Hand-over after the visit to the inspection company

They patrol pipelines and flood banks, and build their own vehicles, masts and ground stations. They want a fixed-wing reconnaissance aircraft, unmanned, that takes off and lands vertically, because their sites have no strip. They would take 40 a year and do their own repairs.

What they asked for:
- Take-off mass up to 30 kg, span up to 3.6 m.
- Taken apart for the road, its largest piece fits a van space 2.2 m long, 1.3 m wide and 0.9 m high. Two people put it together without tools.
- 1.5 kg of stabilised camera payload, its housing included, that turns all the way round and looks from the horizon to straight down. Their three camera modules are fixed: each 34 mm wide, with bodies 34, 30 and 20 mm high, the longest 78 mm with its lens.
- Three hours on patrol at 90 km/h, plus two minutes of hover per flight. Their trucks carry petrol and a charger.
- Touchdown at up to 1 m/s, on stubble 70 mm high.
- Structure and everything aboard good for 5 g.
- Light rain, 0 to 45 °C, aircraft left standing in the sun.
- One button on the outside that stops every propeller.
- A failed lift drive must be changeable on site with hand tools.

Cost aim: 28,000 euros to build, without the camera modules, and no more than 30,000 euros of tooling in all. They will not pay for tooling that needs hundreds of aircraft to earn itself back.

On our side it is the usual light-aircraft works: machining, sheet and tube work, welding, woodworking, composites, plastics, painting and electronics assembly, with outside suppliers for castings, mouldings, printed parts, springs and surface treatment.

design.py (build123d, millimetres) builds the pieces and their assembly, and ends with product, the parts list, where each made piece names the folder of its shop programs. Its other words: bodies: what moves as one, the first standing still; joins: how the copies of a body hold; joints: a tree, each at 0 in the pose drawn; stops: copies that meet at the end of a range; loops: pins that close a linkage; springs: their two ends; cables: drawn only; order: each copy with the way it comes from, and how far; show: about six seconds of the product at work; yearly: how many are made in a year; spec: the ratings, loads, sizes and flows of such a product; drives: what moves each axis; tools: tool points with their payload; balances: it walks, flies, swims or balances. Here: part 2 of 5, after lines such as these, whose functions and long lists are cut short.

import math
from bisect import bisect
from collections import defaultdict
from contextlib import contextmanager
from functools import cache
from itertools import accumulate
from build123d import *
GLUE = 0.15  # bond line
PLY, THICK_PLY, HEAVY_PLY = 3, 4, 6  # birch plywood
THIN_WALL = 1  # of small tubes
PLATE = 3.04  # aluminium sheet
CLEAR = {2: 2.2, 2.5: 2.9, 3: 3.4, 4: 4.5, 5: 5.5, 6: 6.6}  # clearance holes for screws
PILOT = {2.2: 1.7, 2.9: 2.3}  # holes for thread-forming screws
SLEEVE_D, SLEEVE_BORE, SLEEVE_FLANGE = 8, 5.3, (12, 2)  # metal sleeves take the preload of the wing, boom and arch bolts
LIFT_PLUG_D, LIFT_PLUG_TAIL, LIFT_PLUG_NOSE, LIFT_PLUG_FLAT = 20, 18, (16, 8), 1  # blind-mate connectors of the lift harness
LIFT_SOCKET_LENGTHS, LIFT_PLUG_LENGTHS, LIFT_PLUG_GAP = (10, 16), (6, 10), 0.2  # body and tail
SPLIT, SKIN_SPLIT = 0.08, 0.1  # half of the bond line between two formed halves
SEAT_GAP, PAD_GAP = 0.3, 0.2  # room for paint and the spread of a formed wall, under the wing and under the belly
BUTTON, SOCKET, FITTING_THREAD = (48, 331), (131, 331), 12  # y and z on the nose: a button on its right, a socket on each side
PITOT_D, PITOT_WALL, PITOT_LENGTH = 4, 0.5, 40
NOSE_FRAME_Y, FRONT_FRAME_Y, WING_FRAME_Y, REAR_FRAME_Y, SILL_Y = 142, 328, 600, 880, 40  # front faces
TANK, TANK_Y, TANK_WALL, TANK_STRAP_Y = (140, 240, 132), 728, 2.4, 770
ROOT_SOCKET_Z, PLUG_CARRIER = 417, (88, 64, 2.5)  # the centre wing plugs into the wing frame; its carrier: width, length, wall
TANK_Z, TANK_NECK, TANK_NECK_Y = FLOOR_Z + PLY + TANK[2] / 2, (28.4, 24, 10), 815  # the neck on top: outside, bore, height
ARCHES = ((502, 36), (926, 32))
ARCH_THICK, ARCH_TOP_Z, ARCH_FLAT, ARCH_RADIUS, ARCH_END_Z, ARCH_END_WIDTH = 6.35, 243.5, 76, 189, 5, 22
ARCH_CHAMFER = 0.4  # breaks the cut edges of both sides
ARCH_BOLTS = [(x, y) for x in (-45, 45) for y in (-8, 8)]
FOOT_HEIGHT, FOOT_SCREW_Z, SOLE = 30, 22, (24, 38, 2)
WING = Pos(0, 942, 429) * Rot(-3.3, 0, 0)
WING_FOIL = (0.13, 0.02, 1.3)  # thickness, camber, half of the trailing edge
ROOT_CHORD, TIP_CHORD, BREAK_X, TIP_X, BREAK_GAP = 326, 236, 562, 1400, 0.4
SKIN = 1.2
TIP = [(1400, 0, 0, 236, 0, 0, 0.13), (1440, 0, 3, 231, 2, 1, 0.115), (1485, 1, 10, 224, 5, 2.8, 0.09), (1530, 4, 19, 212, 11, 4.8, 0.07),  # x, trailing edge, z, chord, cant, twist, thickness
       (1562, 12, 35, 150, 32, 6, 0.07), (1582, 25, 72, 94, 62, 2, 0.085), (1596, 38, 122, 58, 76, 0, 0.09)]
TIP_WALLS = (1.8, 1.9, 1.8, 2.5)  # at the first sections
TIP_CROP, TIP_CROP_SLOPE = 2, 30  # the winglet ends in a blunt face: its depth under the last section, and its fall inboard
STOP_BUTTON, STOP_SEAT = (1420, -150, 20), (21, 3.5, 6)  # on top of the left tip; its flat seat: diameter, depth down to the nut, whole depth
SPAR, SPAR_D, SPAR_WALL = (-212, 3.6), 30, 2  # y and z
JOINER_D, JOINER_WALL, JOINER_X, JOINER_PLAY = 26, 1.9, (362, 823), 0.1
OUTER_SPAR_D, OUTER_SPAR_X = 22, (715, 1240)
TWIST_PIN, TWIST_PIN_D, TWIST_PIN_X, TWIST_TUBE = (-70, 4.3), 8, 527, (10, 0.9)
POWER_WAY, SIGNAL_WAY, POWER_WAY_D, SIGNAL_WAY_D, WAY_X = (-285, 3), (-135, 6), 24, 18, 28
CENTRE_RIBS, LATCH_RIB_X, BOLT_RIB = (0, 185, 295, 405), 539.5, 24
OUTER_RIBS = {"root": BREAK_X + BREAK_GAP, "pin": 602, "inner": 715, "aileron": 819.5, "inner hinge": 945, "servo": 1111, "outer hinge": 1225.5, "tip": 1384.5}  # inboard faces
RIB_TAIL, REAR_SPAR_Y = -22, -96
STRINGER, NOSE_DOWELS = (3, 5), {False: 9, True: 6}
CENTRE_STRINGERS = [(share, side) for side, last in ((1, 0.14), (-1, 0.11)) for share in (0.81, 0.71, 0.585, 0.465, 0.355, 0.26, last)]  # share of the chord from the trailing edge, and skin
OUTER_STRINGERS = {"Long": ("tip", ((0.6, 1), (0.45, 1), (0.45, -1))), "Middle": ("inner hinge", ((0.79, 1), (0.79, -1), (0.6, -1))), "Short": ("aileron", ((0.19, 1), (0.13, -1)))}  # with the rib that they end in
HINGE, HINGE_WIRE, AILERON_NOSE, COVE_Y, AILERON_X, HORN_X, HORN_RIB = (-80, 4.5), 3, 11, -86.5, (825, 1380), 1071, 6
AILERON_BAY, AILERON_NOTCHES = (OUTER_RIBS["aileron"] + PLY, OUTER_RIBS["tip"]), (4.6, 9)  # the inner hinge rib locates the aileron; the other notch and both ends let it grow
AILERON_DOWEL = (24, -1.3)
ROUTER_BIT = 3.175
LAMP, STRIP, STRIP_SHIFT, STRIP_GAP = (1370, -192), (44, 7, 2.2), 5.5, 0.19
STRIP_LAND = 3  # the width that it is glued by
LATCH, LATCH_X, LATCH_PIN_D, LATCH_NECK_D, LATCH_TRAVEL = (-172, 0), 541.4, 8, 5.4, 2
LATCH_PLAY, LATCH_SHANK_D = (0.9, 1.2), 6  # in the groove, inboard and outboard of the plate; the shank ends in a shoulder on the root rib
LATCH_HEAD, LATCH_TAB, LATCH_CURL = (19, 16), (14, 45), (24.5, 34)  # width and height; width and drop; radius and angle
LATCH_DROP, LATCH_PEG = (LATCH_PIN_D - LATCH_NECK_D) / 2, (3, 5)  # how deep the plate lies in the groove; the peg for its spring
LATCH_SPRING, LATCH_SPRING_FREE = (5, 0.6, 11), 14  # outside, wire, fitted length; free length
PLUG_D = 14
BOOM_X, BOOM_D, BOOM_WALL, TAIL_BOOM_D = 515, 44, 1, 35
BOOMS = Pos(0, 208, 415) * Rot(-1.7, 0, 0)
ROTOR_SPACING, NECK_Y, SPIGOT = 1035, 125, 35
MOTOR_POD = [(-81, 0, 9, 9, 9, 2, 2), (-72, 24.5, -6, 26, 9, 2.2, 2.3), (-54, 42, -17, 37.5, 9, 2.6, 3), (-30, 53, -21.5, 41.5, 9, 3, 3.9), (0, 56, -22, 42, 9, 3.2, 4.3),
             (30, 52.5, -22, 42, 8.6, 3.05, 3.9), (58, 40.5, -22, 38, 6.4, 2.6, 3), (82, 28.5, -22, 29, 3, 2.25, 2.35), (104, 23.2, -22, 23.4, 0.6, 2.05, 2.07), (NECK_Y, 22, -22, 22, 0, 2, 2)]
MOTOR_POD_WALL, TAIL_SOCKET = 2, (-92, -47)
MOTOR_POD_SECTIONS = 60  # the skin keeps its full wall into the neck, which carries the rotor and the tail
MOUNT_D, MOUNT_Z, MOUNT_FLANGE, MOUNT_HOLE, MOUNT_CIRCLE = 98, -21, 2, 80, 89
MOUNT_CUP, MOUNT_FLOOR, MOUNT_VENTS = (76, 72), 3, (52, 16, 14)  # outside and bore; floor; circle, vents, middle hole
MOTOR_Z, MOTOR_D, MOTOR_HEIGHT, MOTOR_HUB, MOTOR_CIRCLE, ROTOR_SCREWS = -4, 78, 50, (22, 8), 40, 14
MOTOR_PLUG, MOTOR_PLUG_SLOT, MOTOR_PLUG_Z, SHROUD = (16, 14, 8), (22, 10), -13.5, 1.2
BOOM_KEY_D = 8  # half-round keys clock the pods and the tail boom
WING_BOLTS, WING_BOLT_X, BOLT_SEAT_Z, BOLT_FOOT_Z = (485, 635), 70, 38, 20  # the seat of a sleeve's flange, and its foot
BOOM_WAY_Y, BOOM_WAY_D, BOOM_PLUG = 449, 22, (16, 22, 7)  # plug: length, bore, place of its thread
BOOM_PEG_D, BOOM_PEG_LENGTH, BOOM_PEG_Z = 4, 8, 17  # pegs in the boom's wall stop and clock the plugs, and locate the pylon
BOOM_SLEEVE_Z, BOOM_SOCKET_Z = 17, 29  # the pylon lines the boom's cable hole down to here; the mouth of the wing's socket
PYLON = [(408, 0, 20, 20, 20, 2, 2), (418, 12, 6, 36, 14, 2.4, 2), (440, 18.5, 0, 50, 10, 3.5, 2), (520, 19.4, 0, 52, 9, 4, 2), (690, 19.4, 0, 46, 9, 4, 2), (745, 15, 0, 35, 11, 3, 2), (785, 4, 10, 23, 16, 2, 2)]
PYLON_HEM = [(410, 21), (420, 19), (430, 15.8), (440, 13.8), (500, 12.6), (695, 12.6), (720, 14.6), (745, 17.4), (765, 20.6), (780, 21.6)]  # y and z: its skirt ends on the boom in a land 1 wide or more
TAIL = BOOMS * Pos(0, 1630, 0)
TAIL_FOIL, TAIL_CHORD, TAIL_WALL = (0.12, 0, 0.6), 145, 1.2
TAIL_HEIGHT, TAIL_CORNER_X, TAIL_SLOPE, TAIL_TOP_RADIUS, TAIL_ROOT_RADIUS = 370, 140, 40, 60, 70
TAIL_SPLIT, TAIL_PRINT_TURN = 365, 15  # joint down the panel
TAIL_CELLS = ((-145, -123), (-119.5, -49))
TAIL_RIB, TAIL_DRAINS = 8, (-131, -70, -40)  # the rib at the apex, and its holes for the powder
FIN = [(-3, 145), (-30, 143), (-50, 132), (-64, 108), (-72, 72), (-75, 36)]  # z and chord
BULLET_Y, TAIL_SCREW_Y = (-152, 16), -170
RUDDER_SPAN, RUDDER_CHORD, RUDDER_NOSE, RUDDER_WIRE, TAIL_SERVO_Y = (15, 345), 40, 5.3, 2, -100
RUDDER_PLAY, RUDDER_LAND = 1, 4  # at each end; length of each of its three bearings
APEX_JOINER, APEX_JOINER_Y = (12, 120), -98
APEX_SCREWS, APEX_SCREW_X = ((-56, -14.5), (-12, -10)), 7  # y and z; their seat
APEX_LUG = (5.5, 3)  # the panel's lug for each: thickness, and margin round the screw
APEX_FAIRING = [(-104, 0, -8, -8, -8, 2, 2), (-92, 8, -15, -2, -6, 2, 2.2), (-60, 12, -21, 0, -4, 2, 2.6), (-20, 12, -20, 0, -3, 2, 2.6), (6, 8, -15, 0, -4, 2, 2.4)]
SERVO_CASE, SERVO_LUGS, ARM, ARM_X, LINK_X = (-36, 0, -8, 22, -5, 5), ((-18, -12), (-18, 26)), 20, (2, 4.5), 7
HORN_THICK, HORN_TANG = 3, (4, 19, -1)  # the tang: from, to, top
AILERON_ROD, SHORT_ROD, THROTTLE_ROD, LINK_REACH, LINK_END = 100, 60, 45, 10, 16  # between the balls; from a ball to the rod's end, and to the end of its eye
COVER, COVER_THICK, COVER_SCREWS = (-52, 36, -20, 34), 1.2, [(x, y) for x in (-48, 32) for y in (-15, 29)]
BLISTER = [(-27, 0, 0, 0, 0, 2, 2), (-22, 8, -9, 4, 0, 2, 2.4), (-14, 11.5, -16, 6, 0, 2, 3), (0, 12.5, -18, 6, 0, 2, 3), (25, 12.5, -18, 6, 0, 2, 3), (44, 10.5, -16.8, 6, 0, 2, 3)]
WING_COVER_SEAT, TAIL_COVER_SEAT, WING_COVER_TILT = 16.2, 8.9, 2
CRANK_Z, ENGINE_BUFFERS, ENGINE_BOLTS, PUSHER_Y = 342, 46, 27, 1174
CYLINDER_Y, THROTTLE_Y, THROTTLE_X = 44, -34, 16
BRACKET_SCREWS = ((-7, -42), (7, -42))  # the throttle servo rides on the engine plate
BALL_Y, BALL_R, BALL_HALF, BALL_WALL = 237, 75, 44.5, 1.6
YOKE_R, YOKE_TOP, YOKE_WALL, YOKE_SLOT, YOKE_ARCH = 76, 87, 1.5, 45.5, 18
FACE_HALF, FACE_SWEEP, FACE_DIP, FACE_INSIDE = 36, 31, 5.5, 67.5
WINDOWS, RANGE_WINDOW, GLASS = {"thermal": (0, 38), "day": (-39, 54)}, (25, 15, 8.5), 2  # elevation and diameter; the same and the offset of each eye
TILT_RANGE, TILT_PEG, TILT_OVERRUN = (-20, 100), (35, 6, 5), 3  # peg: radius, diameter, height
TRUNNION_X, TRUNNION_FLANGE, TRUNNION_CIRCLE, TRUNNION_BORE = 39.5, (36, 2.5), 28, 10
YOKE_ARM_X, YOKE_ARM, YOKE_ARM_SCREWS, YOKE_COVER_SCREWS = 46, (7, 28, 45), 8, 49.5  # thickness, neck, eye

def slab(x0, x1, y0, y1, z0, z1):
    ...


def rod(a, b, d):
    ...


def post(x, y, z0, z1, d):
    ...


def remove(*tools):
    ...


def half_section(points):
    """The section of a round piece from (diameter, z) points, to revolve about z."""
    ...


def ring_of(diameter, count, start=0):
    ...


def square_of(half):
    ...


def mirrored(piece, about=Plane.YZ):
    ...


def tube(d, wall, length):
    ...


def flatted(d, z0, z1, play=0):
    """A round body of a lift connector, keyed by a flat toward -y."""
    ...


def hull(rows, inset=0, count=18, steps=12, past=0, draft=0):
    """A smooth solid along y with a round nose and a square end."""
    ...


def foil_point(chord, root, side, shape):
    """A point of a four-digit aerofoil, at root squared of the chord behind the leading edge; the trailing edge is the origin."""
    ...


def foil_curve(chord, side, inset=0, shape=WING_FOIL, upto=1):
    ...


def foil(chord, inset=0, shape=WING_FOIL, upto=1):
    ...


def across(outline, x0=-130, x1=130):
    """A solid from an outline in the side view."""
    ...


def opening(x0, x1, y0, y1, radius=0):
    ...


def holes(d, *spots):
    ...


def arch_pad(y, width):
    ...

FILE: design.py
def make_front_arch_pad():
    return arch_pad(*ARCHES[0])


def make_rear_arch_pad():
    return arch_pad(*ARCHES[1])


def arch_half_width(z, width):
    return (ARCH_END_WIDTH + (width - ARCH_END_WIDTH) * (z - ARCH_END_Z) / (ARCH_TOP_Z - ARCH_END_Z)) / 2


def arch(width):
    with BuildPart() as bow:
        with BuildSketch(Plane.XZ):
            for grow, mode in ((ARCH_THICK, Mode.ADD), (0, Mode.SUBTRACT)):
                with Locations((0, ARCH_TOP_Z - ARCH_THICK + grow)):
                    RectangleRounded(2 * (ARCH_FLAT + ARCH_RADIUS + grow), 800, ARCH_RADIUS + grow, align=(Align.CENTER, Align.MAX), mode=mode)
        extrude(amount=width, both=True)
        with BuildSketch(Plane.YZ):
            Polygon(*((side * arch_half_width(z, width), z) for side, z in ((-1, ARCH_END_Z), (1, ARCH_END_Z), (1, ARCH_TOP_Z + 1), (-1, ARCH_TOP_Z + 1))), align=None)
        extrude(amount=300, both=True, mode=Mode.INTERSECT)
        sides = bow.faces().sort_by(Axis.Y)
        chamfer(sides[0].edges() + sides[-1].edges(), ARCH_CHAMFER)
        remove(*(post(x, y, ARCH_TOP_Z - 10, ARCH_TOP_Z, CLEAR[5]) for x, y in ARCH_BOLTS))
        remove(rod((-300, 0, FOOT_SCREW_Z), (300, 0, FOOT_SCREW_Z), 3))
    return bow.part


def make_front_arch():
    return arch(ARCHES[0][1])


def make_rear_arch():
    return arch(ARCHES[1][1])


def make_foot():
    socket = (ARCH_THICK + 0.3, 2 * arch_half_width(FOOT_HEIGHT, ARCHES[0][1]) + 0.3)
    with BuildPart() as foot:
        with BuildSketch(Plane.XY.offset(SOLE[2])):
            RectangleRounded(*SOLE[:2], 6)
        with BuildSketch(Plane.XY.offset(SOLE[2] + 2)):
            RectangleRounded(*SOLE[:2], 6)
        with BuildSketch(Plane.XY.offset(9)):
            RectangleRounded(socket[0] + 6, socket[1] + 6, 3.5)
        with BuildSketch(Plane.XY.offset(FOOT_SCREW_Z - 4)):
            RectangleRounded(socket[0] + 4, socket[1] + 3.5, 2.5)
        with BuildSketch(Plane.XY.offset(FOOT_HEIGHT)):
            RectangleRounded(socket[0] + 4, socket[1] + 3.5, 2.5)
        loft(ruled=True)
        with BuildSketch(Plane.XY.offset(ARCH_END_Z)):
            Rectangle(*socket)
        extrude(amount=FOOT_HEIGHT, mode=Mode.SUBTRACT)
        remove(rod((0, 0, FOOT_SCREW_Z), (20, 0, FOOT_SCREW_Z), CLEAR[3]))
    return foot.part


def make_sole():
    with BuildPart() as sole:
        with BuildSketch():
            RectangleRounded(*SOLE[:2], 6)
        extrude(amount=SOLE[2])
    return sole.part


def tank_body(inset=0):
    """The tank about its parting plane, with the neck on top."""
    width, length, height = (size - 2 * inset for size in TANK)
    with BuildPart() as body:
        with BuildSketch():
            RectangleRounded(width, length, 24 - inset)
        extrude(amount=height / 2, both=True, taper=1.5)
        ends = body.faces().sort_by(Axis.Z)
        fillet(ends[0].edges() + ends[-1].edges(), 12 - inset)
        outside, _, high = TANK_NECK
        add(Solid.make_cone(outside / 2 - inset, outside / 2 - inset - 0.3, high, Plane((0, TANK_NECK_Y - TANK_Y, height / 2))))
    return body.part


def make_tank():  # 3.9 litres
    with BuildPart() as tank:
        add(tank_body())
        remove(tank_body(TANK_WALL), post(0, TANK_NECK_Y - TANK_Y, 0, TANK[2], TANK_NECK[1]))
    return tank.part


def make_engine_plate():
    with BuildPart() as plate:
        with BuildSketch():
            RectangleRounded(2 * ENGINE_BUFFERS + 22, 2 * ENGINE_BUFFERS + 22, 11)
            opening(-22, 22, -20, 22, 6)  # passes the carburettor and its lever
            holes(50, *ring_of(2 * ENGINE_BUFFERS + 42, 4)[:3])
            holes(CLEAR[3], *BRACKET_SCREWS)
            holes(CLEAR[6], *square_of(ENGINE_BUFFERS))
            holes(CLEAR[5], *square_of(ENGINE_BOLTS))
        extrude(amount=PLATE)
    return plate.part


def make_throttle_bracket():  # about the servo; it stands on the front of the engine plate
    plate, screws = THROTTLE_Y + PLATE, [(x - THROTTLE_X, z + THROTTLE_ROD) for x, z in BRACKET_SCREWS]
    (x0, y), (x1, _), (lug_x, low), (_, high) = *screws, *SERVO_LUGS
    with BuildPart() as bracket:
        add(slab(x0 - 5, x1 + 5, y - 6, y + 9, plate, -5.2))
        add(slab(lug_x - 7, lug_x + 7, low - 3.5, high + 3.5, -9.2, -5.2))
        add([post(*at, -8, -1, 7) for at in SERVO_LUGS])
        remove(*(post(*at, -9.2, 0, PILOT[2.2]) for at in SERVO_LUGS), *(post(*at, plate, plate + 8, 4) for at in screws))
    return bracket.part


# ---------------------------------------------------------------- wing

def chord_at(x):
    return ROOT_CHORD - (ROOT_CHORD - TIP_CHORD) * max(x - BREAK_X, 0) / (TIP_X - BREAK_X)


def surface_z(x, y, side, inset=0):
    return foil_point(chord_at(x), math.sqrt(1 + y / chord_at(x)), side, WING_FOIL).Z - side * inset


def underside(x, y):
    """The lower surface at x and y, with its normal pointing out."""
    along = Vector(2, 0, surface_z(x + 1, y, -1) - surface_z(x - 1, y, -1))
    aft = Vector(0, 2, surface_z(x, y + 1, -1) - surface_z(x, y - 1, -1))
    return Plane(origin=(x, y, surface_z(x, y, -1)), x_dir=along, z_dir=aft.cross(along)).location


def above_wing(x0, x1):
    """All that lies above the centre wing's lower surface."""
    lower = foil_curve(ROOT_CHORD, -1)
    rim = Wire.make_polygon([lower @ 1, (0, 0.5, (lower @ 1).Z), (0, 0.5, 60), (0, -ROOT_CHORD, 60), lower @ 0], close=False)
    return WING * Pos(0, 0, -SEAT_GAP) * across(Face(Wire([lower, *rim.edges()])), x0, x1)


def wing_bolt(x, y):
    """The seat of a wing bolt, in the wing's coordinates."""
    return WING.inverse() * BOOMS * Pos(x, y, BOLT_SEAT_Z)


def boom_socket(x):
    """The mouth of the socket over a boom, in the wing's coordinates; z points out of it."""
    return WING.inverse() * BOOMS * Pos(x, BOOM_WAY_Y, BOOM_SOCKET_Z) * Rot(180, 0, 0)


def stringer_seat(x, share, side):
    """Where a stringer lies against the skin at x, and the skin's normal there."""
    point, ahead = (foil_point(chord_at(x), math.sqrt(1 - share) + more, side, WING_FOIL) for more in (0, 1e-6))
    way = (ahead - point).normalized()
    normal = Vector(0, -way.Z, way.Y) * side
    return Vector(x, 0, 0) + point - normal * (SKIN + GLUE), normal


def dowel_axis(x, outer):
    back = SKIN + GLUE + NOSE_DOWELS[outer] / 2
    return Vector(x, back - chord_at(x), 4 * WING_FOIL[1] * back - 0.1)


def rib_notches(x, thickness, stringers, outer=False):
    """Cuts a rib's sketch for the stringers and the leading edge's dowel; x is its middle, and the outer ones cross it aslant."""
    (width, depth), sweep = STRINGER, outer * thickness * (ROOT_CHORD - TIP_CHORD) / (TIP_X - BREAK_X)
    for share, side in stringers:
        at, normal = stringer_seat(x, share, side)
        with Locations(Location((at.Y, at.Z), math.degrees(math.atan2(-normal.Y, normal.Z)))):
            Rectangle(width + GLUE + share * sweep, 2 * depth + GLUE, mode=Mode.SUBTRACT)
    nose, d = dowel_axis(x + thickness / 2, outer), NOSE_DOWELS[outer]
    holes(d + 0.05, (nose.Y, nose.Z))
    opening(nose.Y - 20, nose.Y + d / 4, -20, 20)


def skin(x0, x1, side):
    sections = []
    for x in (x0, x1):
        outer, inner = (foil_curve(chord_at(x), side, inset) for inset in (0, SKIN))
        sections.append(Pos(x, 0, 0) * Wire([outer, Edge.make_line(outer @ 1, inner @ 1), inner, Edge.make_line(inner @ 0, outer @ 0)]))
    return Solid.make_loft(sections, ruled=True)


def routed(x, y, width, length):
    with BuildSketch() as outline:
        with Locations((x, y)):
            if length:
                RectangleRounded(width, length, ROUTER_BIT / 2 + 0.1)
            else:
                Circle(width / 2)
    return Solid.extrude(Pos(0, 0, -50) * outline.sketch.face(), (0, 0, 100))


def skin_cuts(outer, side):
    """What the router takes out of a skin: x, y, width and length, or a diameter and 0."""
    if not outer:
        bolts = [wing_bolt(s * x, y).position for s in (1, -1) for x in (WING_BOLT_X, BOOM_X) for y in WING_BOLTS]
        if side > 0:
            return [(at.X, at.Y - 0.6, SLEEVE_FLANGE[0] + 1, 0) for at in bolts]
        ways = [(s * x, y, d, 0) for s in (1, -1) for x, y, d in ((WAY_X, POWER_WAY[0], POWER_WAY_D), (BOOM_X, boom_socket(0).position.Y, BOOM_WAY_D), (WAY_X, SIGNAL_WAY[0], 12))]
        return [*((at.X, at.Y + 0.3, SLEEVE_D + 1, 0) for at in bolts), *ways, *((s * (LATCH_X - 1.5), LATCH[0], 11.5, LATCH_TAB[0] + 3) for s in (1, -1))]
    aileron = [(sum(AILERON_BAY) / 2, COVE_Y + 50, AILERON_BAY[1] - AILERON_BAY[0], 100)]
    x0, x1, y0, y1 = COVER
    bay = aileron_servo().position
    return aileron if side > 0 else [(bay.X + (x0 + x1) / 2, bay.Y + (y0 + y1) / 2 + 0.6, x1 - x0 + 1.4, y1 - y0 + 1.4), (*LAMP, 7, 0), *aileron]


def wing_skin(outer, side):
    with BuildPart() as panel:
        add(skin(BREAK_X + BREAK_GAP, TIP_X - GLUE, side) if outer else skin(-BREAK_X, BREAK_X, side))
        remove(slab(-TIP_X, TIP_X, -ROOT_CHORD - 1, -TIP_CHORD / 2, -SKIN_SPLIT, SKIN_SPLIT))
        remove(*(routed(*cut) for cut in skin_cuts(outer, side)))
    return panel.part


def make_centre_upper_skin():
    return wing_skin(False, 1)


def make_centre_lower_skin():
    return wing_skin(False, -1)


def make_left_upper_skin():
    return wing_skin(True, 1)


def make_left_lower_skin():
    return wing_skin(True, -1)


def make_right_upper_skin():
    return mirrored(make_left_upper_skin())


def make_right_lower_skin():
    return mirrored(make_left_lower_skin())


def rib_outline(x, tail=RIB_TAIL):
    """The inside of the wing at x, laid flat with the chord along the sheet's x."""
    chord = chord_at(x)
    return Plane.YZ.to_local_coords(Face(foil(chord, SKIN + GLUE, upto=math.sqrt(1 + tail / chord))))


def centre_rib(thickness, latch=False, plug=False):
    with BuildPart() as rib:
        with BuildSketch():
            add(rib_outline(0))
            holes(SPAR_D + GLUE, SPAR)
            holes(TWIST_TUBE[0] + GLUE, TWIST_PIN)
            holes(POWER_WAY_D, POWER_WAY)
            holes(PLUG_D + GLUE if plug else SIGNAL_WAY_D, SIGNAL_WAY)
            holes(16, (-248, 4.5))
            holes(12, (-100, 5.5))
            rib_notches(0, thickness, CENTRE_STRINGERS)
            holes(*((LATCH_PIN_D + 0.3, LATCH) if latch else (22, (LATCH[0], 6))))
            if latch and not plug:
                opening(LATCH[0] - 3, LATCH[0] + 3, 0, 18.5)  # room for the latch's spring
        extrude(amount=thickness)
    return rib.part


def make_centre_rib():
    return centre_rib(PLY)


def make_latch_rib():
    return centre_rib(PLY, latch=True)


def make_end_rib():
    return centre_rib(HEAVY_PLY, latch=True, plug=True)


def make_bolt_rib():
    half = BOLT_RIB / 2
    with BuildPart() as rib:
        with BuildSketch(Plane.YZ.offset(-half)):
            add(rib_outline(0, -52))
            holes(SPAR_D + GLUE, SPAR)
            holes(TWIST_TUBE[0] + GLUE, TWIST_PIN)
            opening(POWER_WAY[0] - 17, POWER_WAY[0] + 14, -2.5, 14, 7)
            opening(-190, -116, -3, 14.5, 8)
            rib_notches(0, BOLT_RIB, CENTRE_STRINGERS)
        extrude(amount=BOLT_RIB)
        body, tail = LIFT_SOCKET_LENGTHS
        remove(boom_socket(0) * post(0, 0, -body, 5, LIFT_PLUG_D + GLUE), boom_socket(0) * flatted(LIFT_PLUG_TAIL, -body - tail - 0.5, 0, GLUE))
        for y in WING_BOLTS:
            remove(wing_bolt(0, y) * post(0, 0, 0, 40, SLEEVE_FLANGE[0] + 0.5), wing_bolt(0, y) * post(0, 0, -20, 0, SLEEVE_D + GLUE))
    return rib.part


def rib_thickness(name):
    return HEAVY_PLY if name == "root" else PLY


def outer_rib(name):
    x, thickness = OUTER_RIBS[name] + rib_thickness(name), rib_thickness(name)
    short = AILERON_BAY[0] < x < AILERON_BAY[1]
    with BuildPart() as rib:
        with BuildSketch():
            add(rib_outline(x, COVE_Y - 0.5 if "hinge" in name else REAR_SPAR_Y + PLY if short else RIB_TAIL))
            if "hinge" in name:
                with Locations((HINGE[0] - 3, HINGE[1])):
                    SlotCenterToCenter(6, 9)
            if name in ("aileron", "tip") or "hinge" in name:
                holes(HINGE_WIRE + 0.1, HINGE)
            if name != "tip":
                holes((JOINER_D - JOINER_PLAY if x < JOINER_X[1] else OUTER_SPAR_D) + GLUE, SPAR)
            if name in ("root", "pin"):
                holes(TWIST_PIN_D + 0.1, TWIST_PIN)
                holes(LATCH_SHANK_D + 0.1, LATCH)
            else:
                holes(14, (-172, surface_z(x, -172, 0)))
            if x < AILERON_X[0]:
                holes(14, (-256, surface_z(x, -256, 0)))
            holes(PLUG_D + GLUE if name == "root" else SIGNAL_WAY_D - 6, SIGNAL_WAY)
            rib_notches(x - thickness / 2, thickness, [at for last, lines in OUTER_STRINGERS.values() if OUTER_RIBS[name] <= OUTER_RIBS[last] for at in lines], True)
            if name not in ("root", "tip"):
                opening(REAR_SPAR_Y - 0.1, REAR_SPAR_Y + PLY + 0.1, HINGE[1] + 4, 40)  # half lap for the rear spar
        extrude(amount=thickness)
    return rib.part


def make_root_rib():
    return outer_rib("root")


def make_pin_rib():
    return outer_rib("pin")


def make_inner_rib():
    return outer_rib("inner")


def make_aileron_rib():
    return outer_rib("aileron")


def make_inner_hinge_rib():
    return outer_rib("inner hinge")


def make_servo_rib():
    return outer_rib("servo")


def make_outer_hinge_rib():
    return outer_rib("outer hinge")


def make_tip_rib():
    return outer_rib("tip")


def make_rear_spar():
    x0, x1, y = OUTER_RIBS["root"] + HEAVY_PLY, OUTER_RIBS["tip"], REAR_SPAR_Y + PLY
    with BuildPart() as spar:
        with BuildSketch():
            Polygon(*((x, surface_z(x, y, side, SKIN + 0.1)) for x, side in ((x0, -1), (x1, -1), (x1, 1), (x0, 1))), align=None)
            for x in list(OUTER_RIBS.values())[1:-1]:
                opening(x - 0.1, x + PLY + 0.1, -20, HINGE[1] + 4)
        extrude(amount=PLY)
    return spar.part


def make_main_spar():
    return tube(SPAR_D, SPAR_WALL, 2 * BREAK_X)


def make_joiner():  # ground to suit the bore of its main spar
    return tube(JOINER_D - JOINER_PLAY, JOINER_WALL - JOINER_PLAY / 2, JOINER_X[1] - JOINER_X[0])


def make_outer_spar():
    return tube(OUTER_SPAR_D, THIN_WALL, OUTER_SPAR_X[1] - OUTER_SPAR_X[0])


def make_twist_tube():
    return tube(*TWIST_TUBE, 2 * BREAK_X)


def stringer_ends(last):
    """From the root rib to the far face of another."""
    return OUTER_RIBS["root"] + 0.5, OUTER_RIBS[last] + PLY


def stringer(length):  # its face toward +y takes the skin
    with BuildPart() as stick:
        with BuildSketch():
            Rectangle(*STRINGER, align=(Align.CENTER, Align.MAX))
        extrude(amount=length)
    return stick.part


def outer_stringer(kind):
    last, lines = OUTER_STRINGERS[kind]
    start, end = (stringer_seat(x, *lines[-1])[0] for x in stringer_ends(last))
    return stringer(round((end - start).length * 2) / 2)


def make_centre_stringer():
    return stringer(2 * BREAK_X)


def make_long_stringer():
    return outer_stringer("Long")


def make_middle_stringer():
    return outer_stringer("Middle")


def make_short_stringer():
    return outer_stringer("Short")


def make_centre_dowel():  # both skins are bonded to it, in a bed of filled glue
    return tube(NOSE_DOWELS[False], 0, 2 * BREAK_X)


def make_outer_dowel():
    x0, x1 = stringer_ends("tip")
    return tube(NOSE_DOWELS[True], 0, round((dowel_axis(x1, True) - dowel_axis(x0, True)).length * 2) / 2)


ROOT_SOCKET_Y = WING_FRAME_Y + THICK_PLY + LIFT_SOCKET_LENGTHS[0]  # its mouth


def root_socket(side):
    return Pos(side * WAY_X, ROOT_SOCKET_Y, ROOT_SOCKET_Z) * Rot(90, 0, 0) * Rot(0, 180, 0)


def make_plug_carrier():  # bonded under the wing's nose, with a plug for each half of the harness
    (width, length, wall), front, foot = PLUG_CARRIER, ROOT_SOCKET_Y + LIFT_PLUG_GAP + LIFT_PLUG_LENGTHS[0], ROOT_SOCKET_Z - LIFT_PLUG_D / 2 - 3
    with BuildPart() as carrier:
        with BuildSketch(Plane.YZ):
            Polygon((front, foot), (front + 8, foot), (front + length, ROOT_SOCKET_Z + 7), (front + length, 450), (front, 450), align=None)
        extrude(amount=width / 2, both=True)
        remove(Pos(0, GLUE, 0) * above_wing(-width, width))  # it bears at its front, on a bed of filled glue
        for side in (1, -1):
            remove(slab(side * wall / 2, side * (width / 2 - wall), front + 6, front + length + 1, foot - 1, 450).cut(Pos(0, 0, -wall) * above_wing(-width, width)))
            remove(root_socket(side) * flatted(LIFT_PLUG_TAIL, 0, 14, GLUE), WING * post(side * WAY_X, POWER_WAY[0], -21, 0, POWER_WAY_D))
    return carrier.part


def make_aileron_wire():
    return tube(HINGE_WIRE, 0, OUTER_RIBS["tip"] + PLY - OUTER_RIBS["aileron"])


def tip_section(row, wall=0):
    """A section of the tip, or of the hollow that lies a wall's thickness inside it."""
    x, edge, z, chord, cant, twist, thickness = row
    place = Pos(x, edge, z) * Rot(0, -cant, 0) * Rot(twist, 0, 0)
    if wall:
        inner = 0.88 * chord - 2 * wall
        return place * Pos(0, -0.1 * chord, 0.004 * chord) * foil(inner, 0, ((thickness * chord - 2 * wall) / inner, 0.017, 1.6 - cant / 50))
    return place * foil(chord, 0, (thickness, WING_FOIL[1], WING_FOIL[2] - cant / 200))


def wing_tip():
    x, edge, z, chord, *_ = TIP[-1]
    with BuildPart() as tip:
        add(Solid.make_loft([tip_section(row) for row in TIP]))
        remove(Pos(x, edge, z - TIP_CROP) * Rot(0, -TIP_CROP_SLOPE, 0) * slab(-10, 10, -2 * chord, 10, 0, 10))
        add(across(Face(foil(TIP_CHORD, SKIN + GLUE, upto=0.92)), TIP_X - 11, TIP_X + 1))  # spigot
        remove(Solid.make_loft([tip_section(row, wall) for row, wall in zip(((TIP_X + 3, *TIP[0][1:]), *TIP[1:]), TIP_WALLS)]))
        remove(across(Face(foil(TIP_CHORD - 3, 2.6, upto=0.84)), TIP_X - 12, TIP_X + 6))
    return tip.part


def make_left_tip():  # with the stop button's seat, and a pocket under it for the nut
    (x, y, top), (d, seat, deep) = STOP_BUTTON, STOP_SEAT
    with BuildPart() as tip:
        add(wing_tip())
        add(post(x, y, top - deep, top, d))
        with BuildSketch(Plane.XY.offset(top - deep)):
            with Locations((x, y)):
                RegularPolygon(7 + GLUE, 6, major_radius=False)
        extrude(amount=deep - seat, mode=Mode.SUBTRACT)
        remove(post(x, y, top - deep - 1, top + 1, FITTING_THREAD + 0.2))
    return tip.part


def make_right_tip():
    return mirrored(wing_tip())


def control_section(nose, chord, drop, edge):
    """A round nose about the hinge and two faces to the trailing edge, which lies drop below the hinge."""
    def touch(side):
        y, z = chord, side * edge - drop
        turn = math.atan2(z, y) + side * math.acos(nose / math.hypot(y, z))
        return (0, nose * math.cos(turn), nose * math.sin(turn))
    tail = Wire.make_polygon([touch(1), (0, chord, edge - drop), (0, chord, -edge - drop), touch(-1)], close=False)
    return Face(Wire([Edge.make_three_point_arc(touch(1), (0, -nose, 0), touch(-1)), *tail.edges()]))


def make_horn():  # about the hinge
    front, back, top = HORN_TANG
    with BuildPart() as lever:
        with BuildSketch(Plane.YZ):
            Polygon((front, top), (front, -11.5), (-2.8, -ARM + 2.8), (2.9, -ARM - 2.7), (back, -6), (back, top), align=None)
            with Locations((0, -ARM)):
                Circle(4)
            holes(CLEAR[2], (0, -ARM))
        extrude(amount=HORN_THICK / 2, both=True)
    return lever.part


def horn_pocket():
    front, back, top = HORN_TANG
    return slab(-HORN_THICK / 2 - 0.1, HORN_THICK / 2 + 0.1, front - 0.1, back + 0.1, -ARM, top)


def aileron_section():
    return control_section(AILERON_NOSE, -HINGE[0], HINGE[1], WING_FOIL[2])


def aileron(length, notch):
    half = length / 2
    with BuildPart() as flap:
        add(across(aileron_section(), -half, half))
        room = control_section(AILERON_NOSE - 1, -HINGE[0] - 6, HINGE[1] - 0.35, 0.9)
        remove(across(room, 7, half - 5), across(room, 5 - half, -7))
        remove(slab(-notch / 2, notch / 2, -20, 6.5, -20, 20))  # for the hinge rib
        remove(rod((-half, 0, 0), (half, 0, 0), HINGE_WIRE + 0.25), rod((-half, *AILERON_DOWEL), (half, *AILERON_DOWEL), 7))
    return flap.part


def make_inner_aileron():  # in two lengths
    return aileron(HORN_X - HORN_RIB / 2 - AILERON_X[0], AILERON_NOTCHES[0])


def make_outer_aileron():
    return aileron(AILERON_X[1] - HORN_X - HORN_RIB / 2, AILERON_NOTCHES[1])


def make_aileron_joint():
    half = HORN_RIB / 2
    with BuildPart() as rib:
        add(across(aileron_section(), -half, half))
        add(rod((-half - 5, *AILERON_DOWEL), (half + 5, *AILERON_DOWEL), 7 - GLUE))
        remove(rod((-half, 0, 0), (half, 0, 0), HINGE_WIRE + 0.25), horn_pocket())
    return rib.part


def aileron_servo():
    return Pos(HORN_X - 3, HINGE[0] - AILERON_ROD, HINGE[1])


def servo_bay(seat, grow=0):
    """The frame round a servo whose cover lies seat below its shaft, and what is cut out of it."""
    x0, x1, y0, y1 = COVER
    frame = slab(x0 - grow, x1 + grow, y0, y1 + grow, -seat - grow, 6.8)
    room = slab(x0 + 7.5, x1 - 7.5, y0 + 3, y1 - 3, -30, 5.3).cut(*(slab(x - 5, x + 5, y, y + math.copysign(9, y), 1, 6).fuse(post(x, y, 1, 6, 7)) for x, y in SERVO_LUGS))
    cuts = [room, slab(0, 14, y1 - 4, y1 + 20, -30, -seat + 0.5 + 1.5 * bool(grow)), rod((x0 - 20, 16, 0), (x1 + 20, 16, 0), 7)]
    return frame, [*cuts, *(post(x, y, 0, 6.6, PILOT[2.2]) for x, y in SERVO_LUGS), *(post(x, y, -seat - 1, -seat + 7, PILOT[2.2]) for x, y in COVER_SCREWS)]


def make_left_servo_tray():
    bay = aileron_servo() * Rot(WING_COVER_TILT, 0, 0)
    frame, cuts = servo_bay(WING_COVER_SEAT, 5)
    x0, x1, y0, y1 = COVER
    with BuildPart() as tray:
        add(bay * frame)
        add(Solid.make_loft([Pos(x, 0, 0) * foil(chord_at(x), SKIN + GLUE, upto=0.9) for x in (HORN_X - 100, HORN_X + 100)], ruled=True), mode=Mode.INTERSECT)
        add(bay * slab(x0 + 0.5, x1 - 0.5, y0 + 0.5, y1 - 0.5, -WING_COVER_SEAT, 0))
        remove(bay * slab(x0 - 0.5, x1 + 0.5, y0 - 0.5, y1 + 0.5, -30, -WING_COVER_SEAT))
        remove(*(bay * cut for cut in cuts))
    return tray.part


def make_right_servo_tray():
    return mirrored(make_left_servo_tray())


def make_left_servo_cover():
    x0, x1, y0, y1 = COVER
    beside = Pos(LINK_X - 0.5, 0, 0)
    with BuildPart() as cover:
        with BuildSketch():
            with Locations(((x0 + x1) / 2, (y0 + y1) / 2)):
                RectangleRounded(x1 - x0, y1 - y0, 3)
            holes(2.4, *COVER_SCREWS)
        extrude(amount=-COVER_THICK)
        add((beside * hull(BLISTER, count=12, steps=8)).cut(slab(-30, 40, -40, 60, -0.6, 10), slab(-30, 40, -40, y0 + 0.5, -1.9, 0), slab(-30, 40, y1 - 0.5, 60, -1.9, 0)))
        remove(beside * hull(BLISTER, COVER_THICK, count=12, steps=8, past=1).intersect(slab(-30, 30, y0 + 3, 60, -30, 1)).solids()[0])
    return cover.part


def make_right_servo_cover():
    return mirrored(make_left_servo_cover())


def latch_pin_section():
    d, neck, shank, near, far = LATCH_PIN_D, LATCH_NECK_D, LATCH_SHANK_D, -LATCH_PLAY[0], PLATE + LATCH_PLAY[1]
    shoulder, end = OUTER_RIBS["root"] - LATCH_X, OUTER_RIBS["pin"] + PLY + 2 - LATCH_X
    return [(0, -11), (3.6, -11), (d, -3), (d, near), (neck, near), (neck, far), (d, far), (d, shoulder), (shank, shoulder), (shank, end - 0.5), (shank - 1, end), (0, end)]


def make_latch_pin():  # its groove lies at the origin, the cone points to -z
    with BuildPart() as pin:
        revolve(half_section(latch_pin_section()), Axis.Z)
    return pin.part


def latch_flat(length):
    """The latch plate's outline, with the pin's axis at the origin and the tab pointing down."""
    with BuildSketch() as outline:
        with Locations((0, -LATCH_DROP)):
            Rectangle(*LATCH_HEAD)
        Rectangle(LATCH_TAB[0], length, align=(Align.CENTER, Align.MAX))
        Rectangle(LATCH_PEG[0] - 0.8, LATCH_HEAD[1] / 2 - LATCH_DROP + LATCH_PEG[1], align=(Align.CENTER, Align.MIN))
        with Locations((0, -LATCH_DROP - LATCH_TRAVEL / 3)):  # long, so that its lower edge stays out of the groove
            SlotCenterToCenter(2 * LATCH_TRAVEL / 3, LATCH_PIN_D + 0.4, rotation=90, mode=Mode.SUBTRACT)
    return outline.sketch.face()


def make_latch_plate():
    """Pushing the tab up lifts the plate out of the pin's groove."""
    (width, drop), (radius, angle) = LATCH_TAB, LATCH_CURL
    with BuildPart() as plate:
        extrude(latch_flat(drop), amount=PLATE, dir=(0, 0, 1))
        end = Face(Wire.make_polygon([(-width / 2, -drop, 0), (width / 2, -drop, 0), (width / 2, -drop, PLATE), (-width / 2, -drop, PLATE)]))
        revolve(end, Axis((0, -drop, -radius), (1, 0, 0)), angle)
    return plate.part

def make_latch_case():
    (width, height), (d, _, length) = LATCH_HEAD, LATCH_SPRING
    floor, back, depth = -LATCH_DROP - height / 2, LATCH_RIB_X + PLY / 2 - LATCH_X, BREAK_X - HEAVY_PLY - LATCH_X
    seat = floor + height + length
    with BuildPart() as case:
        with BuildSketch(Plane.XY.offset(back)):
            Polygon((-13, floor - 1.5), (13, floor - 1.5), (13, 12), (6, seat + 2.5), (-6, seat + 2.5), (-13, 12), align=None)
            holes(LATCH_PIN_D + 0.4, (0, 0))
        extrude(amount=depth - back)
        remove(slab(-width / 2 - 0.2, width / 2 + 0.2, floor, floor + height + LATCH_TRAVEL, back, PLATE + 0.3))
        remove(slab(-LATCH_TAB[0] / 2 - 0.2, LATCH_TAB[0] / 2 + 0.2, floor - 4, floor, back, PLATE + 0.3))
        remove(slab(-d / 2 - 0.4, d / 2 + 0.4, floor + height, seat, back, PLATE / 2 + d / 2 + 1.4))
    return case.part


def make_latch_spring():
    return tube(*LATCH_SPRING)


def make_latch_strip():
    with BuildPart() as strip:
        with BuildSketch():
            SlotOverall(*STRIP[:2])
        extrude(amount=STRIP[2])
        remove(slab(-STRIP[0], -STRIP_SHIFT + 1, -STRIP[1], STRIP[1], 0, SEAT_GAP))  # it slides over the centre wing
        with BuildSketch():  # room for a bead of glue on either side of its land
            with GridLocations(0, STRIP_LAND + STRIP[1], 1, 2):
                Rectangle(*STRIP[:2])
        extrude(amount=SEAT_GAP, mode=Mode.SUBTRACT)
    return strip.part


# ---------------------------------------------------------------- booms

BOOM_PEGS = [y + way * (BOOM_PLUG[0] - BOOM_PLUG[2]) for y, way in zip(WING_BOLTS, (1, -1))]


def boom_holes():
    """y and diameter of the holes along the boom's top; those at its ends are half holes, for the pods' keys."""
    return [(BOOM_WAY_Y, BOOM_WAY_D), *((y, SLEEVE_D + 0.2) for y in WING_BOLTS), *((y, BOOM_PEG_D + 0.1) for y in BOOM_PEGS), *((y, BOOM_KEY_D + 0.1) for y in (NECK_Y, ROTOR_SPACING - NECK_Y))]


def make_boom():
    with BuildPart() as boom:
        with BuildSketch(Plane.XZ.offset(-NECK_Y)):
            Circle(BOOM_D / 2)
            Circle(BOOM_D / 2 - BOOM_WALL, mode=Mode.SUBTRACT)
        extrude(amount=2 * NECK_Y - ROTOR_SPACING)
        remove(*(post(0, y, 0, BOOM_D, d) for y, d in boom_holes()))
    return boom.part


def boom_plug_section():
    (length, bore, _), d = BOOM_PLUG, BOOM_D - 2 * BOOM_WALL - 2 * GLUE
    return [(bore + 1, 0), (d - 1, 0), (d, 0.5), (d, length - 0.5), (d - 1, length), (bore + 1, length), (bore, length - 0.5), (bore, 0.5)]


def make_boom_plug():  # takes a wing bolt; glue is run in through the bolt's hole once its notch has met the peg
    length, _, bolt = BOOM_PLUG
    with BuildPart() as plug:
        revolve(half_section(boom_plug_section()), Axis.Z)
        remove(rod((0, 0, bolt), (0, BOOM_D, bolt), 5), rod((0, BOLT_FOOT_Z, bolt), (0, BOOM_D, bolt), SLEEVE_D + 1))
        remove(rod((0, BOOM_PEG_Z - 1, length), (0, BOOM_D, length), BOOM_PEG_D + 0.1))
    return plug.part


def make_pylon():
    boom = BOOMS * Pos(BOOM_X, 0, 0)
    with BuildPart() as pylon:
        add(hull(PYLON, count=22, steps=10))
        remove(rod((0, 300, 0), (0, 900, 0), BOOM_D + GLUE))
        with BuildSketch(Plane.YZ):
            Polygon((PYLON_HEM[0][0], 0), (PYLON_HEM[-1][0], 0), *reversed(PYLON_HEM), align=None)
        extrude(amount=BOOM_D, both=True, mode=Mode.SUBTRACT)
        add(post(0, BOOM_WAY_Y, BOOM_SLEEVE_Z, BOOM_D / 2 + 2, BOOM_WAY_D - 0.3))
        remove(boom.inverse() * above_wing(BOOM_X - 40, BOOM_X + 40))
        plug = Pos(0, BOOM_WAY_Y, BOOM_SOCKET_Z) * Rot(180, 0, 0)
        remove(plug * post(0, 0, -20, LIFT_PLUG_GAP + LIFT_PLUG_LENGTHS[0], LIFT_PLUG_D + 0.5), plug * flatted(LIFT_PLUG_TAIL, 0, BOOM_SOCKET_Z, GLUE))
        remove(*(post(0, y, 0, 60, SLEEVE_D + GLUE) for y in WING_BOLTS), *(post(0, y, 0, BOOM_PEG_Z + BOOM_PEG_LENGTH + 1, BOOM_PEG_D + 0.3) for y in BOOM_PEGS))
        for y0, y1 in ((WING_BOLTS[0] + 14, WING_BOLTS[1] - 14), (WING_BOLTS[1] + 14, 700)):  # lightening
            remove(slab(-10, 10, y0, y1, 0, 60))
    return pylon.part


def motor_pod(shroud=0):
    """The shroud is a wall round the motor's bell."""
    bore, boss, (slot, high) = BOOM_D - 2 * BOOM_WALL - GLUE, MOUNT_Z + 11, MOTOR_PLUG_SLOT
    with BuildPart() as pod:
        add(hull(MOTOR_POD, count=MOTOR_POD_SECTIONS))
        add(post(0, 0, MOUNT_Z, boss, MOUNT_D))
        add(rod((0, NECK_Y - 1, 0), (0, NECK_Y + SPIGOT, 0), bore))
        add(post(0, NECK_Y, 0, BOOM_D, BOOM_KEY_D).intersect(rod((0, NECK_Y - 1, 0), (0, NECK_Y + SPIGOT, 0), BOOM_D - 0.1)).solids()[0])
        room = hull(MOTOR_POD, MOTOR_POD_WALL, count=MOTOR_POD_SECTIONS, past=-7).cut(post(0, 0, -40, boss, MOUNT_D - 1))
        remove(room.cut(post(0, 0, -40, 60, MOTOR_D + 4 + 2 * shroud)) if shroud else room)
        remove(rod((0, NECK_Y - 10, 0), (0, NECK_Y + SPIGOT, 0), bore - 5))
        remove(post(0, 0, -40, 60, MOUNT_HOLE + 0.2), post(0, 0, MOTOR_Z, 60, MOTOR_D + 4), post(0, 0, -40, MOUNT_Z, MOUNT_D + 1))
        remove(slab(-slot / 2, slot / 2, 0, MOUNT_D / 2 - 0.3, -40, MOTOR_PLUG_Z + high / 2 + 1))  # the motor's plug backs out through here
        remove(*(post(x, y, MOUNT_Z, MOUNT_Z + 8, 4) for x, y in ring_of(MOUNT_CIRCLE, 4, 45)))
    return pod.part


def make_front_pod():
    return motor_pod()


def make_rear_pod():  # the tail's lead runs between its shroud and its skin
    end, floor = TAIL_SOCKET
    with BuildPart() as pod:
        add(motor_pod(SHROUD))
        add(rod((0, end, 0), (0, floor + 2, 0), TAIL_BOOM_D + 4))
        remove(rod((0, end, 0), (0, floor, 0), TAIL_BOOM_D + GLUE).cut(post(0, floor, 0, TAIL_BOOM_D, BOOM_KEY_D)), rod((0, end, 0), (0, floor + 2, 0), TAIL_BOOM_D - 4))
    return pod.part


def motor_mount_section():
    (outside, bore), foot, pilot = MOUNT_CUP, MOUNT_Z - MOUNT_FLANGE, MOUNT_HOLE - 0.1
    return [(bore + 1, foot), (MOUNT_D - 1, foot), (MOUNT_D, foot + 0.5), (MOUNT_D, MOUNT_Z), (pilot, MOUNT_Z), (pilot, MOUNT_Z + 2), (outside, MOUNT_Z + 4), (outside, MOTOR_Z - 0.5), (outside - 1, MOTOR_Z),
            (MOUNT_VENTS[2], MOTOR_Z), (MOUNT_VENTS[2], MOTOR_Z - MOUNT_FLOOR), (bore, MOTOR_Z - MOUNT_FLOOR), (bore, foot + 0.5)]


def make_motor_mount():
    with BuildPart() as mount:
        revolve(half_section(motor_mount_section()), Axis.Z)
        with Locations((0, 0, MOTOR_Z)):
            with PolarLocations(MOUNT_VENTS[0] / 2, 4):
                Hole(MOUNT_VENTS[1] / 2)
            with PolarLocations(MOTOR_CIRCLE / 2, 4, 45):  # the motor's base: four M4 on a 40 circle
                Hole(CLEAR[4] / 2)
            with PolarLocations(MOUNT_CIRCLE / 2, 4, 45):
                Hole(CLEAR[3] / 2)
        with BuildSketch(Plane.XZ):  # for the motor's plug
            with Locations((0, MOTOR_PLUG_Z)):
                SlotOverall(*MOTOR_PLUG_SLOT)
        extrude(amount=-MOUNT_D / 2, mode=Mode.SUBTRACT)
    return mount.part


TAIL_BOOM_Y = (ROTOR_SPACING - TAIL_SOCKET[1], (BOOMS.inverse() * TAIL).position.Y + BULLET_Y[0])


def tail_boom_holes():
    """z and diameter of the hole for the tail's screw, and of the half hole for the pod's key."""
    return (BULLET_Y[0] - TAIL_SCREW_Y, CLEAR[3]), (TAIL_BOOM_Y[1] - TAIL_BOOM_Y[0], BOOM_KEY_D + 0.1)


def make_tail_boom():  # z runs forward from the tail
    with BuildPart() as boom:
        add(tube(TAIL_BOOM_D, BOOM_WALL, TAIL_BOOM_Y[1] - TAIL_BOOM_Y[0]))
        remove(*(rod((0, 0, z), (0, TAIL_BOOM_D, z), d) for z, d in tail_boom_holes()))
    return boom.part


def make_tail_bulkhead():  # carries the socket of the tail's servo
    d = TAIL_BOOM_D - 2 * BOOM_WALL - GLUE
    return tube(d, (d - PLUG_D - GLUE) / 2, HEAVY_PLY)


# ---------------------------------------------------------------- tail

def tail_marks():
    """Where the left half's centre line begins and ends its two bends: x, z and the way it heads, down from level."""
    slope = math.radians(TAIL_SLOPE)
    top, low = TAIL_TOP_RADIUS * math.tan(slope / 2), TAIL_ROOT_RADIUS * math.tan(math.pi / 4 - slope / 2)
    knee = TAIL_HEIGHT - (BOOM_X - TAIL_CORNER_X) * math.tan(slope)
    marks = [(TAIL_CORNER_X - top, TAIL_HEIGHT, 0), (TAIL_CORNER_X + top * math.cos(slope), TAIL_HEIGHT - top * math.sin(slope), TAIL_SLOPE),
             (BOOM_X - low * math.cos(slope), knee + low * math.sin(slope), TAIL_SLOPE), (BOOM_X, knee - low, 90)]
    return [Pos(x, 0, z) * Rot(0, heading, 0) for x, z, heading in marks]


APEX = Pos(0, 0, TAIL_HEIGHT)
TOP_BEND, PANEL_START, ROOT_BEND, ROOT_START = tail_marks()
TAIL_PRINT = Rot(0, TAIL_PRINT_TURN, 0) * APEX.inverse()  # a panel lies slanted in its own coordinates, to fit the printer
TAIL_SERVO = Pos(sum(RUDDER_SPAN) / 2 - 3, TAIL_SERVO_Y, 0)


def along_tail(face, start, bend, after, end):
    """A section carried along a straight, a bend and a straight."""
    way = lambda place: Plane(place).x_dir
    path = Wire([Edge.make_line(start.position, bend.position), Edge.make_tangent_arc(bend.position, way(bend), after.position), Edge.make_line(after.position, end.position)])
    return Solid.sweep(start * face, path)


def tail_cell(y0, y1, inset=TAIL_WALL):
    inside = Face(foil(TAIL_CHORD, inset, TAIL_FOIL, math.sqrt(1 + y1 / TAIL_CHORD)))
    return inside.split(Plane.XZ.offset(-y0), Keep.BOTTOM) if y0 > -TAIL_CHORD else inside


def apex_lug(x, y, z, play=0):
    thick, margin = (size + play for size in APEX_LUG)
    return slab(x - play, thick, y - margin, y + margin, z - margin, -0.5)


def make_left_tail_panel():
    hinge, (u0, u1), (d, length) = -RUDDER_CHORD, RUDDER_SPAN, APEX_JOINER
    frame, cuts = servo_bay(TAIL_COVER_SEAT)
    panel, apex = TAIL_PRINT * PANEL_START, TAIL_PRINT * APEX
    run = lambda face, start, end: along_tail(face, apex * Pos(start, 0, 0), TAIL_PRINT * TOP_BEND, panel, panel * Pos(end, 0, 0))
    with BuildPart() as half:
        add(run(Face(foil(TAIL_CHORD, 0, TAIL_FOIL)), 0.05, TAIL_SPLIT))
        sleeve = apex * slab(-2, length / 2 + 2, APEX_JOINER_Y - 8, APEX_JOINER_Y + 8, -20, 20)
        remove(run(tail_cell(*TAIL_CELLS[0]), TAIL_RIB, TAIL_SPLIT + 1), run(tail_cell(*TAIL_CELLS[1]), TAIL_RIB, TAIL_SPLIT + 1).cut(sleeve), run(tail_cell(-47, -16), TAIL_RIB, 0.5))
        remove(*(apex * rod((0, y, 0), (TAIL_RIB + 1, y, 0), 5) for y in TAIL_DRAINS))
        add(panel * TAIL_SERVO * frame)
        remove(*(panel * TAIL_SERVO * cut for cut in cuts))
        remove(panel * rod((u0 - RUDDER_PLAY, hinge, 0), (u1 + RUDDER_PLAY, hinge, 0), 2 * RUDDER_NOSE + 1.4), panel * slab(u0 - RUDDER_PLAY, u1 + RUDDER_PLAY, hinge - 3.5, 5, -20, 20))
        add([apex * apex_lug(0.05, *at) for at in APEX_SCREWS])
        remove(*(apex * rod((0, y, z), (APEX_SCREW_X, y, z), PILOT[2.2]) for y, z in APEX_SCREWS))
        remove(panel * rod((3, hinge, 0), (TAIL_SPLIT, hinge, 0), RUDDER_WIRE + 0.1), apex * rod((0, APEX_JOINER_Y, 0), (length / 2 + 3, APEX_JOINER_Y, 0), d + GLUE))
    return half.part


def make_right_tail_panel():
    return mirrored(make_left_tail_panel())


def make_left_tail_root():
    (y0, y1), r, axis = BULLET_Y, TAIL_BOOM_D / 2, Pos(BOOM_X, 0, 0)
    joint = PANEL_START * Pos(TAIL_SPLIT, 0, 0)
    run = lambda face, start, z: along_tail(face, joint * Pos(start, 0, 0), ROOT_BEND, ROOT_START, Pos(BOOM_X, 0, z))
    with BuildPart() as root:
        with BuildSketch(Plane.XY.shift_origin((BOOM_X, 0, 0))):
            with BuildLine():
                side = Polyline((0, y0 - SPIGOT), (r - BOOM_WALL - 0.6, y0 - SPIGOT), (r - BOOM_WALL - 0.1, y0 - SPIGOT + 1), (r - BOOM_WALL - 0.1, y0), (r, y0), (r, y1 - r))
                end = RadiusArc(side @ 1, (1.5, y1), -r)
                Polyline(end @ 1, (0, y1), side @ 0)
            make_face()
        revolve(axis=Axis((BOOM_X, 0, 0), (0, 1, 0)))
        add(run(Face(foil(TAIL_CHORD, 0, TAIL_FOIL)), 0.1, 3))
        add(Solid.make_loft([Pos(BOOM_X, (chord - TAIL_CHORD) * 0.45, z) * Rot(0, 90, 0) * foil(chord, 0, TAIL_FOIL) for z, chord in FIN]))
        y_front, y_back = TAIL_CELLS[1]
        add(joint * across(tail_cell(y_front + GLUE, y_back - GLUE, TAIL_WALL + GLUE), -14, 1))  # tongue
        remove(joint * across(tail_cell(y_front + 1.5, y_back - 1.5, 2.4), -15, 5), run(tail_cell(-TAIL_CHORD, -22, 1.3), 3, 5))
        remove(axis * Rot(0, 90, 0) * across(tail_cell(-128, -40, 2), 5, 46))
        boss = axis * slab(-6, 6, TAIL_SCREW_Y - 6, TAIL_SCREW_Y + 6, 8, 30)
        remove((axis * rod((0, y0 - SPIGOT + 4, 0), (0, -4, 0), 2 * r - 6)).cut(boss), axis * post(0, TAIL_SCREW_Y, 6, r, 4))
        remove(axis * rod((0, y0 - SPIGOT, 0), (0, y0 - SPIGOT + 5, 0), PLUG_D + GLUE))  # for the servo's plug
    return root.part


def make_right_tail_root():
    return mirrored(make_left_tail_root())


def make_ruddervator():
    half, land, bore = (RUDDER_SPAN[1] - RUDDER_SPAN[0]) / 2, RUDDER_LAND, RUDDER_WIRE + 0.3
    with BuildPart() as flap:
        add(across(control_section(RUDDER_NOSE, RUDDER_CHORD, 0, TAIL_FOIL[2]), -half, half))
        room = control_section(RUDDER_NOSE - 1, RUDDER_CHORD - 11, 0, 0.8)
        remove(across(room, 6, half - 2 * land), across(room, 2 * land - half, -6), *(rod((side * 7, 8, 0), (side * half, 8, 0), 5) for side in (1, -1)))  # hollow round the hinge
        for side in (1, -1):  # funnels lead the wire into the bearings
            for x, way in ((land / 2, 1), (half - land, -1)):
                remove(Solid.make_cone(bore / 2, RUDDER_NOSE - 1.5, land + 0.1, Plane(origin=(side * x, 0, 0), z_dir=(side * way, 0, 0))))
        remove(rod((-half, 0, 0), (half, 0, 0), bore), horn_pocket())
    return flap.part


def make_rudder_wire():
    return tube(RUDDER_WIRE, 0, TAIL_SPLIT - 4)


def make_apex_joiner():
    return tube(APEX_JOINER[0], THIN_WALL, APEX_JOINER[1])


def make_apex_fairing():
    with BuildPart() as fairing:
        add(hull(APEX_FAIRING, count=12, steps=8))
        remove(across(Face(foil(TAIL_CHORD, -0.1, TAIL_FOIL)), -20, 20), slab(-20, 20, -20, 20, -0.5, 10))
        for y, z in APEX_SCREWS:
            remove(apex_lug(-APEX_LUG[0], y, z, 0.1))
            remove(rod((-20, y, z), (20, y, z), 2.4), *(rod((side * APEX_SCREW_X, y, z), (side * 20, y, z), 4.8) for side in (1, -1)))
    return fairing.part


def make_pitot_tube():
    return tube(PITOT_D, PITOT_WALL, PITOT_LENGTH)


# ---------------------------------------------------------------- camera ball

def yoke_body(inset, top):
    r = BALL_R - inset
    with BuildPart() as body:
        with BuildSketch(Plane.XZ):
            with BuildLine():
                rim = Polyline((0, -r), (0, top), (YOKE_R - inset, top), (YOKE_R - inset, 70))
                waist = Spline(rim @ 1, (r - 1.5, 34), (r, 0), tangents=((0, -1), (0, -1)))
                RadiusArc(waist @ 1, (0, -r), r)
            make_face()
        revolve(axis=Axis.Z)
    return body.part


def yoke_arches(half):
    """The two round-topped slots through which the ball looks out."""
    with BuildSketch(Plane.XZ) as slot:
        with Locations((0, -60)):
            SlotCenterToCenter(120, 2 * half, rotation=90)
    front = (Rot(-YOKE_ARCH, 0, 0) * across_y(slot.sketch.face(), -110, 60)).split(Plane.XZ.offset(-1), Keep.TOP)
    return front, Rot(0, 0, 180) * front


def across_y(outline, y0, y1):
    return Solid.extrude(Pos(0, y0, 0) * outline, (0, y1 - y0, 0))


def make_yoke_cover():  # in halves
    with BuildPart() as cover:
        add(yoke_body(0, YOKE_TOP))
        room = yoke_body(YOKE_WALL, YOKE_TOP + 1)
        for arch_wall in yoke_arches(YOKE_SLOT + YOKE_WALL):
            room = room.cut(arch_wall)
        remove(room)
        for slot in yoke_arches(YOKE_SLOT):
            remove(slot)
        add(slab(0.1, 100, -100, 100, -100, 100), mode=Mode.INTERSECT)
        remove(Solid.make_sphere(BALL_R + 1.2, Plane.YZ).intersect(slab(-5, YOKE_SLOT - 0.2, -100, 100, -100, 100)).solids()[0])
        remove(rod((0, 0, 0), (YOKE_SLOT + YOKE_WALL + 0.5, 0, 0), 104))
        for way in (1, -1):  # the cheek ends square where it turns into the arch
            remove((Rot(-way * YOKE_ARCH, 0, 0) * slab(40, YOKE_SLOT + 0.8, -way * 40, -way * 70, 9, 20)).intersect(rod((0, 0, 0), (60, 0, 0), 122.4)).solids()[0])
        for y in (-YOKE_COVER_SCREWS, YOKE_COVER_SCREWS):
            add(post(YOKE_COVER_SCREWS, y, YOKE_TOP - 12, YOKE_TOP, 10.5))
            remove(post(YOKE_COVER_SCREWS, y, YOKE_TOP - 12, YOKE_TOP, PILOT[2.9]))
    return cover.part


def face_plug(half):
    """The outline of the ball's face, carried radially through its wall."""
    with BuildSketch(Plane.XZ.offset(40)) as end:
        Circle(half)
        opening(-half, half, -half, 0)
    with BuildPart() as plug:
        middle = Face(Wire.make_polygon([(-half, -40, 0), (half, -40, 0), (half, -80, 0), (-half, -80, 0)]))
        revolve(Rot(FACE_DIP - FACE_SWEEP, 0, 0) * middle, Axis.X, 2 * FACE_SWEEP)
        for place in (Rot(FACE_DIP - FACE_SWEEP, 0, 0), Rot(FACE_DIP + FACE_SWEEP, 0, 0) * Rot(0, 180, 0)):
            add(place * across_y(end.sketch.face(), -40, 0))
    return plug.part


def trunnion_screws():
    """y and z of the screws that hold a trunnion."""
    return ring_of(TRUNNION_CIRCLE, 3, 90)


HUB_X = TRUNNION_X - 7  # where the shell's hubs meet the camera carrier


def make_ball_shell():
    radius, d, high = TILT_PEG
    touch = math.degrees(math.asin((YOKE_ARM[1] + d) / 2 / radius)) + TILT_OVERRUN
    with BuildPart() as shell:
        with BuildSketch():
            Circle(BALL_R)
            Rectangle(2 * BALL_HALF, BALL_R + 1, align=(Align.CENTER, Align.MIN), mode=Mode.INTERSECT)
            with BuildSketch(mode=Mode.SUBTRACT):
                Circle(BALL_R - BALL_WALL)
                Rectangle(2 * BALL_HALF - 4, 2 * BALL_R, mode=Mode.INTERSECT)
                for side in (1, -1):
                    opening(side * HUB_X, side * BALL_R, -21, 21)
        revolve(axis=Axis.X)
        remove(face_plug(FACE_HALF + 0.2), rod((-BALL_R, 0, 0), (BALL_R, 0, 0), TRUNNION_BORE + 2))
        remove(*(rod((side * TRUNNION_X, 0, 0), (side * BALL_R, 0, 0), TRUNNION_FLANGE[0] + 0.15) for side in (1, -1)))
        remove(*(rod((-BALL_R, y, z), (BALL_R, y, z), 3.2) for y, z in trunnion_screws()))
        for end, way in zip(TILT_RANGE, (1, -1)):  # pegs meet the yoke's arms just past the range, so a hand can't wind up the leads
            add([Rot(way * touch - end, 0, 0) * rod((side * (BALL_HALF - 1), 0, radius), (side * (BALL_HALF + high), 0, radius), d) for side in (1, -1)])
    return shell.part


def window_seat(elevation, reach):
    """The seat of a pane whose rim, reach from its middle, lies just under the ball's surface."""
    return Rot(90 - elevation, 0, 0) * Pos(0, 0, math.sqrt(BALL_R ** 2 - reach ** 2) - 0.3 - GLASS)


RANGE_SEAT = window_seat(RANGE_WINDOW[0], 23)
